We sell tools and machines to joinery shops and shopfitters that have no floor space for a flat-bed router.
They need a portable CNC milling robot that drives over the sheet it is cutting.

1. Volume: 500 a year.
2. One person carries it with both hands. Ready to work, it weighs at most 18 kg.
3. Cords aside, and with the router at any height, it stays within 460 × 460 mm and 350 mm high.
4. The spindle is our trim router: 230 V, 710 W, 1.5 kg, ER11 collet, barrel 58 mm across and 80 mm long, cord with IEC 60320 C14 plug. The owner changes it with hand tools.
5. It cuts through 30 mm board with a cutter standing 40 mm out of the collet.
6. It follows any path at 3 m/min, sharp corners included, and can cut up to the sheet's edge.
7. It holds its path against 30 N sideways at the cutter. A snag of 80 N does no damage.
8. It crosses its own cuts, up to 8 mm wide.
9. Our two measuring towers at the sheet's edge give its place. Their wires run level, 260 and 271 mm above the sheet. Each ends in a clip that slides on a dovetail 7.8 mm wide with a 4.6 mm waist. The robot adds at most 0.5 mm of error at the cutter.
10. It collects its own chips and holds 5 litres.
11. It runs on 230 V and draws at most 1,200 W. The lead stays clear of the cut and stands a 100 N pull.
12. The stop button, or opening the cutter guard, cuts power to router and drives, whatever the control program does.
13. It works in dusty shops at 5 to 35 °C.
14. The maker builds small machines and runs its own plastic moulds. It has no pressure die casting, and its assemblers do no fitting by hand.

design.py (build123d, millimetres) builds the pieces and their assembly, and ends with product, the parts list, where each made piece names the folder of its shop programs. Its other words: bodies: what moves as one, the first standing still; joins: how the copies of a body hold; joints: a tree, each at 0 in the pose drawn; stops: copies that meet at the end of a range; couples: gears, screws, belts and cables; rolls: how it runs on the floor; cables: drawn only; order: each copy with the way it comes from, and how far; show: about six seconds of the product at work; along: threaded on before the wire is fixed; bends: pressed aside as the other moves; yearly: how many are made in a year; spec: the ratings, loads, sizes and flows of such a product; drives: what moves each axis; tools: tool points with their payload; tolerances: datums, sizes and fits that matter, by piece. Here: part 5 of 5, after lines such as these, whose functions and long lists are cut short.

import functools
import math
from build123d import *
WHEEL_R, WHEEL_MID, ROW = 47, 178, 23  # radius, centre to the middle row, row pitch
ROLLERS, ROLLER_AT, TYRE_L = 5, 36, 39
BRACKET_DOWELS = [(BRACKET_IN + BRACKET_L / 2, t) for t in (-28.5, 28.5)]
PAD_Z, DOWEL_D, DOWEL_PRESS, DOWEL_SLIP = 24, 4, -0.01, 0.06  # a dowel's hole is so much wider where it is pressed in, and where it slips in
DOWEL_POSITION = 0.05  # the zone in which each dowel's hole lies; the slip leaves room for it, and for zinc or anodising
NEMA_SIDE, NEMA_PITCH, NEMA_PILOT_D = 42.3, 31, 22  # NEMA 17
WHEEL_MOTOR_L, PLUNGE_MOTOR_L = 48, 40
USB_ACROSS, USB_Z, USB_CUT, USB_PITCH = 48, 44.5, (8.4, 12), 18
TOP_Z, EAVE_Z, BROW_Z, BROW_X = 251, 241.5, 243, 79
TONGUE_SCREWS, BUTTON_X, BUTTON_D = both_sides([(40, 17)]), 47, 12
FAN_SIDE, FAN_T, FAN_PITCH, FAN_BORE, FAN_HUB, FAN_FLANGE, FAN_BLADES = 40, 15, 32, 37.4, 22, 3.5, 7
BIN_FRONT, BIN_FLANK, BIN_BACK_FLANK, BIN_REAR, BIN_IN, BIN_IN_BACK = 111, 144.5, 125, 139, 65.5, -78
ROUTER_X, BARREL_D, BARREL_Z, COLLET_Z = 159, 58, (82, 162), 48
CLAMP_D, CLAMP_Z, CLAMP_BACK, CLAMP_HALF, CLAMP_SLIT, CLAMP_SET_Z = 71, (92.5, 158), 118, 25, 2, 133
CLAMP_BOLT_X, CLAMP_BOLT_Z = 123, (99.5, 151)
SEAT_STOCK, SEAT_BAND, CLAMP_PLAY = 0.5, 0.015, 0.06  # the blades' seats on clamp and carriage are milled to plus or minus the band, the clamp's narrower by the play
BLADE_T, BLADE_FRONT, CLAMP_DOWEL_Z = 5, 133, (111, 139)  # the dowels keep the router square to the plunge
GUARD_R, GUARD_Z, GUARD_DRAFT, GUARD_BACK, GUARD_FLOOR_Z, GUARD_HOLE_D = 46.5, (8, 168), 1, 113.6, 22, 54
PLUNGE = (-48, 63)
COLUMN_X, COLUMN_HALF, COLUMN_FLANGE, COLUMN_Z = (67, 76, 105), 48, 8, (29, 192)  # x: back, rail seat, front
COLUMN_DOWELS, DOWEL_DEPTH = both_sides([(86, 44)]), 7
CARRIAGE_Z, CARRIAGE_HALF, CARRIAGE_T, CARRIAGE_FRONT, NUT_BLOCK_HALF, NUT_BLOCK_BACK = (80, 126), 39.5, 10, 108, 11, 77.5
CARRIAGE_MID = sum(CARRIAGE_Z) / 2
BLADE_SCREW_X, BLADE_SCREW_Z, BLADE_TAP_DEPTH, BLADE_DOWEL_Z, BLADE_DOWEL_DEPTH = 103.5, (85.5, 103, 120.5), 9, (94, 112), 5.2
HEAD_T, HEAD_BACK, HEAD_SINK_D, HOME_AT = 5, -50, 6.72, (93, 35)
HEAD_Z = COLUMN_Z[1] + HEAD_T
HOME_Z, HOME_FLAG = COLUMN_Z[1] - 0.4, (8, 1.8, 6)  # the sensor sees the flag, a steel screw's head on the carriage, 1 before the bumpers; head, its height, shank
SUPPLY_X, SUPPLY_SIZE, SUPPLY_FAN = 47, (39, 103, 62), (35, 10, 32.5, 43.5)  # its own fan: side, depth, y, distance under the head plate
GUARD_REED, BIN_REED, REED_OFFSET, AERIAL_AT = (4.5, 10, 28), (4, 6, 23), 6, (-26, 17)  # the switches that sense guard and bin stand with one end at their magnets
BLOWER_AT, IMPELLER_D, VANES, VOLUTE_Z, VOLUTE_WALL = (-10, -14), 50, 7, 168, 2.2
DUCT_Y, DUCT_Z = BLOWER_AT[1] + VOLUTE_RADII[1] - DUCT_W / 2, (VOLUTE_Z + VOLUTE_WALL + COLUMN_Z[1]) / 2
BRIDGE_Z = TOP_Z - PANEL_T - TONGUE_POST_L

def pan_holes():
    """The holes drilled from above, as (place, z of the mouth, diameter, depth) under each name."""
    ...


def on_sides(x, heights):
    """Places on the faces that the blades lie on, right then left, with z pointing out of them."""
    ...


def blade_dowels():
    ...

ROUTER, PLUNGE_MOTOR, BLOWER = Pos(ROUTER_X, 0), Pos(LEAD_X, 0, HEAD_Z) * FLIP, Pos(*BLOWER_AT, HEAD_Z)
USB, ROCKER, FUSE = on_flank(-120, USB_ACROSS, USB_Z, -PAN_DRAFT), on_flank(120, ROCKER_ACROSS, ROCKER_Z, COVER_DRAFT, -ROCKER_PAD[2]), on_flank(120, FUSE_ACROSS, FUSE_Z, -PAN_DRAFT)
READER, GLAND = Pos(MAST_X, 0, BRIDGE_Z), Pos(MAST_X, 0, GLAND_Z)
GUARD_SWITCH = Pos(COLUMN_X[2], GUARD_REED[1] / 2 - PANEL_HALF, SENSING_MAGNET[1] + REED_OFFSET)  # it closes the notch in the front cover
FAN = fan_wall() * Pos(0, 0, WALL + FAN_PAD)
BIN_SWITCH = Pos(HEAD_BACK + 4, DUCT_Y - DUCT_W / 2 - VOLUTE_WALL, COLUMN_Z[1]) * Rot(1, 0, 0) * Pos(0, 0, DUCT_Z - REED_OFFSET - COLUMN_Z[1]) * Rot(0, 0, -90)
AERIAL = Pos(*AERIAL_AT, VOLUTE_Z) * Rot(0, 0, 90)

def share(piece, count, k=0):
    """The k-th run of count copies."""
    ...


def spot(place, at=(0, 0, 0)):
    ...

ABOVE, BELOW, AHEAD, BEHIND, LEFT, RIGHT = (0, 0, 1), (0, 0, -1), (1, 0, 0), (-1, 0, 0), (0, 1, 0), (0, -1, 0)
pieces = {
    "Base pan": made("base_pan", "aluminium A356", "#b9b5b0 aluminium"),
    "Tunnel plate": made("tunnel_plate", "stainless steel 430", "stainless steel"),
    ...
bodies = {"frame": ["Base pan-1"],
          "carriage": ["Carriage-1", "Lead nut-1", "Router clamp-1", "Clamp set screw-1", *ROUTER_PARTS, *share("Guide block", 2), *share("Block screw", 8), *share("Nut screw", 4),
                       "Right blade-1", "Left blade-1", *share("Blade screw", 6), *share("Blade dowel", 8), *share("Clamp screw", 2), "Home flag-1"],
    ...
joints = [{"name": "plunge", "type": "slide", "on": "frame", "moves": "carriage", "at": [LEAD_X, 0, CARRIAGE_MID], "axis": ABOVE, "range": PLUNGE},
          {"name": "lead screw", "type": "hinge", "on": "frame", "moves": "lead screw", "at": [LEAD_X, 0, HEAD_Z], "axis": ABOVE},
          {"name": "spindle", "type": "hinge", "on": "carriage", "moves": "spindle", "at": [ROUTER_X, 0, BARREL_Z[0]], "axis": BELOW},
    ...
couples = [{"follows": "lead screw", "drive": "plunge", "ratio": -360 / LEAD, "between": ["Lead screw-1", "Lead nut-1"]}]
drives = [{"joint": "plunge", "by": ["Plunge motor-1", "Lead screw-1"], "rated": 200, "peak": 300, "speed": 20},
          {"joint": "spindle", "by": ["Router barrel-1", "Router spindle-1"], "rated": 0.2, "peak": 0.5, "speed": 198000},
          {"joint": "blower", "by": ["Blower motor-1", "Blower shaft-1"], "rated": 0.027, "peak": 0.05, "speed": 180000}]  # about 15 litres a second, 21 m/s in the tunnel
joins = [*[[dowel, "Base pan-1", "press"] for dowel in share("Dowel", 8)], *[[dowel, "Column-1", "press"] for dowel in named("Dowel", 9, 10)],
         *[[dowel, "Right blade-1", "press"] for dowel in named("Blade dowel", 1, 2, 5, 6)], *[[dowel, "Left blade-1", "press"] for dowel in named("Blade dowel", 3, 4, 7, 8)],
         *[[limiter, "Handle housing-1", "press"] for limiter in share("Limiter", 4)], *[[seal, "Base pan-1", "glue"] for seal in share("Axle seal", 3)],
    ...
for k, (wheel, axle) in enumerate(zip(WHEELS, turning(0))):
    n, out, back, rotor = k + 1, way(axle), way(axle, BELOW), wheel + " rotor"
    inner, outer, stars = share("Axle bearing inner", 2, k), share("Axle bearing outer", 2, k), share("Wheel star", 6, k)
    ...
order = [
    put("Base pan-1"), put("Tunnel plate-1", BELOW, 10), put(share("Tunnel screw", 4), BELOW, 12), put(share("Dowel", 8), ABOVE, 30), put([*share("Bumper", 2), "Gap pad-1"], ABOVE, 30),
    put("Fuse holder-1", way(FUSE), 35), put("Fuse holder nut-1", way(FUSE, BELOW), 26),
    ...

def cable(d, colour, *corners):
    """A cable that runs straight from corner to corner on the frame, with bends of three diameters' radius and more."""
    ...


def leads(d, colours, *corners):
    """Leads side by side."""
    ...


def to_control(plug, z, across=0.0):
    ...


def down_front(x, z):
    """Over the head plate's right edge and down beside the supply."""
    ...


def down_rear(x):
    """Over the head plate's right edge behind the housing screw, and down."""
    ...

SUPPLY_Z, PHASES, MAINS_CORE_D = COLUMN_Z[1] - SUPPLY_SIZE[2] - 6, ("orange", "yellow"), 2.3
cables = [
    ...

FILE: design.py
    *leads(2, PHASES, spot(PLUNGE_MOTOR, (-NEMA_SIDE / 2 - 3, 0, 4.5 - PLUNGE_MOTOR_L)), (54.7, 0, HEAD_Z + PLUNGE_MOTOR_L - 4.5), (54.7, 0, 216), (64.5, -22, HEAD_Z + 7), *down_front(64.5, 120), (14, -51, 108), (-6, -48, 84), *to_control("plunge", 54)),
    *leads(1.6, ("red", "white"), (BUTTON_X, 0, TOP_Z - 19), (BUTTON_X, 0, 218), (61, -24, HEAD_Z + 7), *down_front(61, 125), (4, -50, 118), (-4, -56, 86), *to_control("stop", 53)),
    cable(2.5, "black", (*HOME_AT, HOME_Z + 31), (*HOME_AT, 232), (63, HOME_AT[1] - 6, 232), (62, 12, 208), (65, -24, 208.5), (68, -32, HEAD_Z + 7), *down_front(68, 114), (20, -53, 102), (12, -56, 76), *to_control("home", 52)),
    *leads(1.8, ("red", "black", "yellow"), (BLOWER_AT[0] - 8, BLOWER_AT[1] - 11.5, HEAD_Z + 7), *down_rear(-25.5), (-31, -50, 87), *to_control("blower", 52)),
    cable(2.5, "grey", spot(READER, (-12, -11, 2.5)), (-20, -11, BRIDGE_Z + 2.5), (-28, -24, 218), *down_rear(-30), (-36, -43, 70), *to_control("heading", 54)),
    # The guard switch's leads are taped up the column's flange, and come down with the tower's others, away from the outlet
    *leads(1.2, ("white", "white"), spot(GUARD_SWITCH, (3, 0, GUARD_REED[2] / 2)), (108, -41, HEAD_Z + 12), (56.5, -41, HEAD_Z + 12), (56.5, -55.3, HEAD_Z + 5), (56.5, -55.3, 132),
           (9, -55.3, 127), (5, -55.3, 76), (2, -100, 69), *to_control("guard", 60)),
    # The fan's leads hang in a loop, on which the top cover lifts
    *leads(1.2, ("red", "black"), spot(FAN, (6, -FAN_SIDE / 2, FAN_T - 5)), (-42, -36, 212), (-7, -45, 209), (-6, -54, 201), (-6, -54, 140), (22, -56, 140), (33, -58, 180), (33, -SUPPLY_SIZE[1] / 2, 180)),
    *leads(1.2, ("white", "white"), spot(BIN_SWITCH, (2, 0, -BIN_REED[2] / 2)), (-45, -2, 140), (-38, -26, 100), (-22, -62, 78), *to_control("bin", 56)),
    cable(3, "grey", spot(USB, (0, 0, -17)), *to_control("usb", USB_Z)),
    cable(1.1, "grey", spot(AERIAL, (0, 20, -0.6)), (-47, 12, 150), (-47, -18, 100), (-44, -26, 86), *to_control("aerial", 60)),
]


def dowel_holes(places):
    return [{"at": list(at), "size": "H7", "position": DOWEL_POSITION} for at in places]


def blade_seats(x, z, half):
    return [{"at": [x, side * half, z], "place": SEAT_BAND} for side in (-1, 1)]


def doweled(face, places, *more):
    """A piece that seats on a face and is located by its first two dowel holes."""
    return {"datums": [list(at) for at in (face, *places[:2])], "features": [*dowel_holes(places), *more]}


def inside(places, z):
    return [(*at, z) for at in places]


tolerances = {
    "Base pan": doweled((COLUMN_DOWELS[0][0], COLUMN_DOWELS[0][1] + DOWEL_D, COLUMN_Z[0]), inside(COLUMN_DOWELS, COLUMN_Z[0] - 2) + inside(pan_holes()["dowel"][0], PAD_Z - 2)),
    "Drive bracket": doweled((BRACKET_DOWELS[0][0], 0, PAD_Z), inside(BRACKET_DOWELS, PAD_Z + 2)),
    "Column": doweled((COLUMN_X[0] + 2, 0, COLUMN_Z[0]), inside(COLUMN_DOWELS, COLUMN_Z[0] + 2) + inside(COLUMN_DOWELS, COLUMN_Z[1] - 2)),
    "Head plate": doweled((SUPPLY_X, 0, 0), inside(COLUMN_DOWELS, HEAD_T / 2)),
    "Carriage": doweled((CARRIAGE_FRONT - 1, -CLAMP_HALF, CARRIAGE_MID), [spot(place, (0, 0, -2)) for place in on_sides(BLADE_SCREW_X, BLADE_DOWEL_Z)],
                        *blade_seats(CARRIAGE_FRONT - 1, CARRIAGE_MID, CLAMP_HALF)),
    "Router clamp": doweled((CLAMP_BOLT_X, CLAMP_PLAY / 2 - CLAMP_HALF, CLAMP_SET_Z), [spot(place, (0, 0, -2)) for place in on_sides(CLAMP_BOLT_X, CLAMP_DOWEL_Z)],
                            *blade_seats(CLAMP_BOLT_X, CLAMP_SET_Z, CLAMP_HALF - CLAMP_PLAY / 2)),
    **{name: doweled((CLAMP_BACK, CLAMP_SET_Z, z), inside(blade_dowels(), BLADE_T / 2)) for name, z in (("Right blade", 0), ("Left blade", BLADE_T))},
}


def at_work(seconds, plunge, travel, turns):
    """A step of the show. Across the sheet, the front wheels run at half the rear wheel's speed, the other way round."""
    front = round(math.degrees(-travel / 2 / WHEEL_R), 1)
    return {"move": {"plunge": plunge, "roll": travel, "right wheel": front, "left wheel": front, "spindle": 360 * turns, "blower": 360 * turns, "fan": 360 * turns}, "seconds": seconds}


product = {
    "name": "Portable CNC milling robot",
    "yearly": 500,
    "pieces": pieces, "bodies": bodies, "joins": joins, "joints": joints, "couples": couples, "drives": drives, "cables": cables, "order": order, "tolerances": tolerances,
    "stops": [{"joint": "plunge", "at": PLUNGE[0], "between": ["Carriage-1", "Bumper-1"]}, {"joint": "plunge", "at": PLUNGE[1], "between": ["Carriage-1", "Bumper-3"]}],
    "bends": [["Slot brush-1", "Right blade-1"], ["Slot brush-2", "Left blade-1"]],
    "tools": [{"on": "Router spindle-1", "at": [ROUTER_X, 0, COLLET_Z], "payload_kg": 0.1}],
    "rolls": {"along": LEFT, "wheels": [["rear wheel", *share("Roller tyre", 3 * ROLLERS, 2)]]},
    "show": [at_work(0.8, 15, 0, 2), at_work(1.2, -40, 0, 6), at_work(2.2, -40, -220, 14), at_work(0.8, 10, -220, 17), at_work(1.5, 0, 0, 20)],
    "spec": {"size": [410, 410, None], "grams": 15000, "volts": 230, "watts": 1200,
             "flows": [{"of": "air", "in": [ROUTER_X, 0, GUARD_Z[0] + 6], "out": [BIN_IN_BACK - 1, DUCT_Y, round(DUCT_Z)], "bore": 10}]},
}
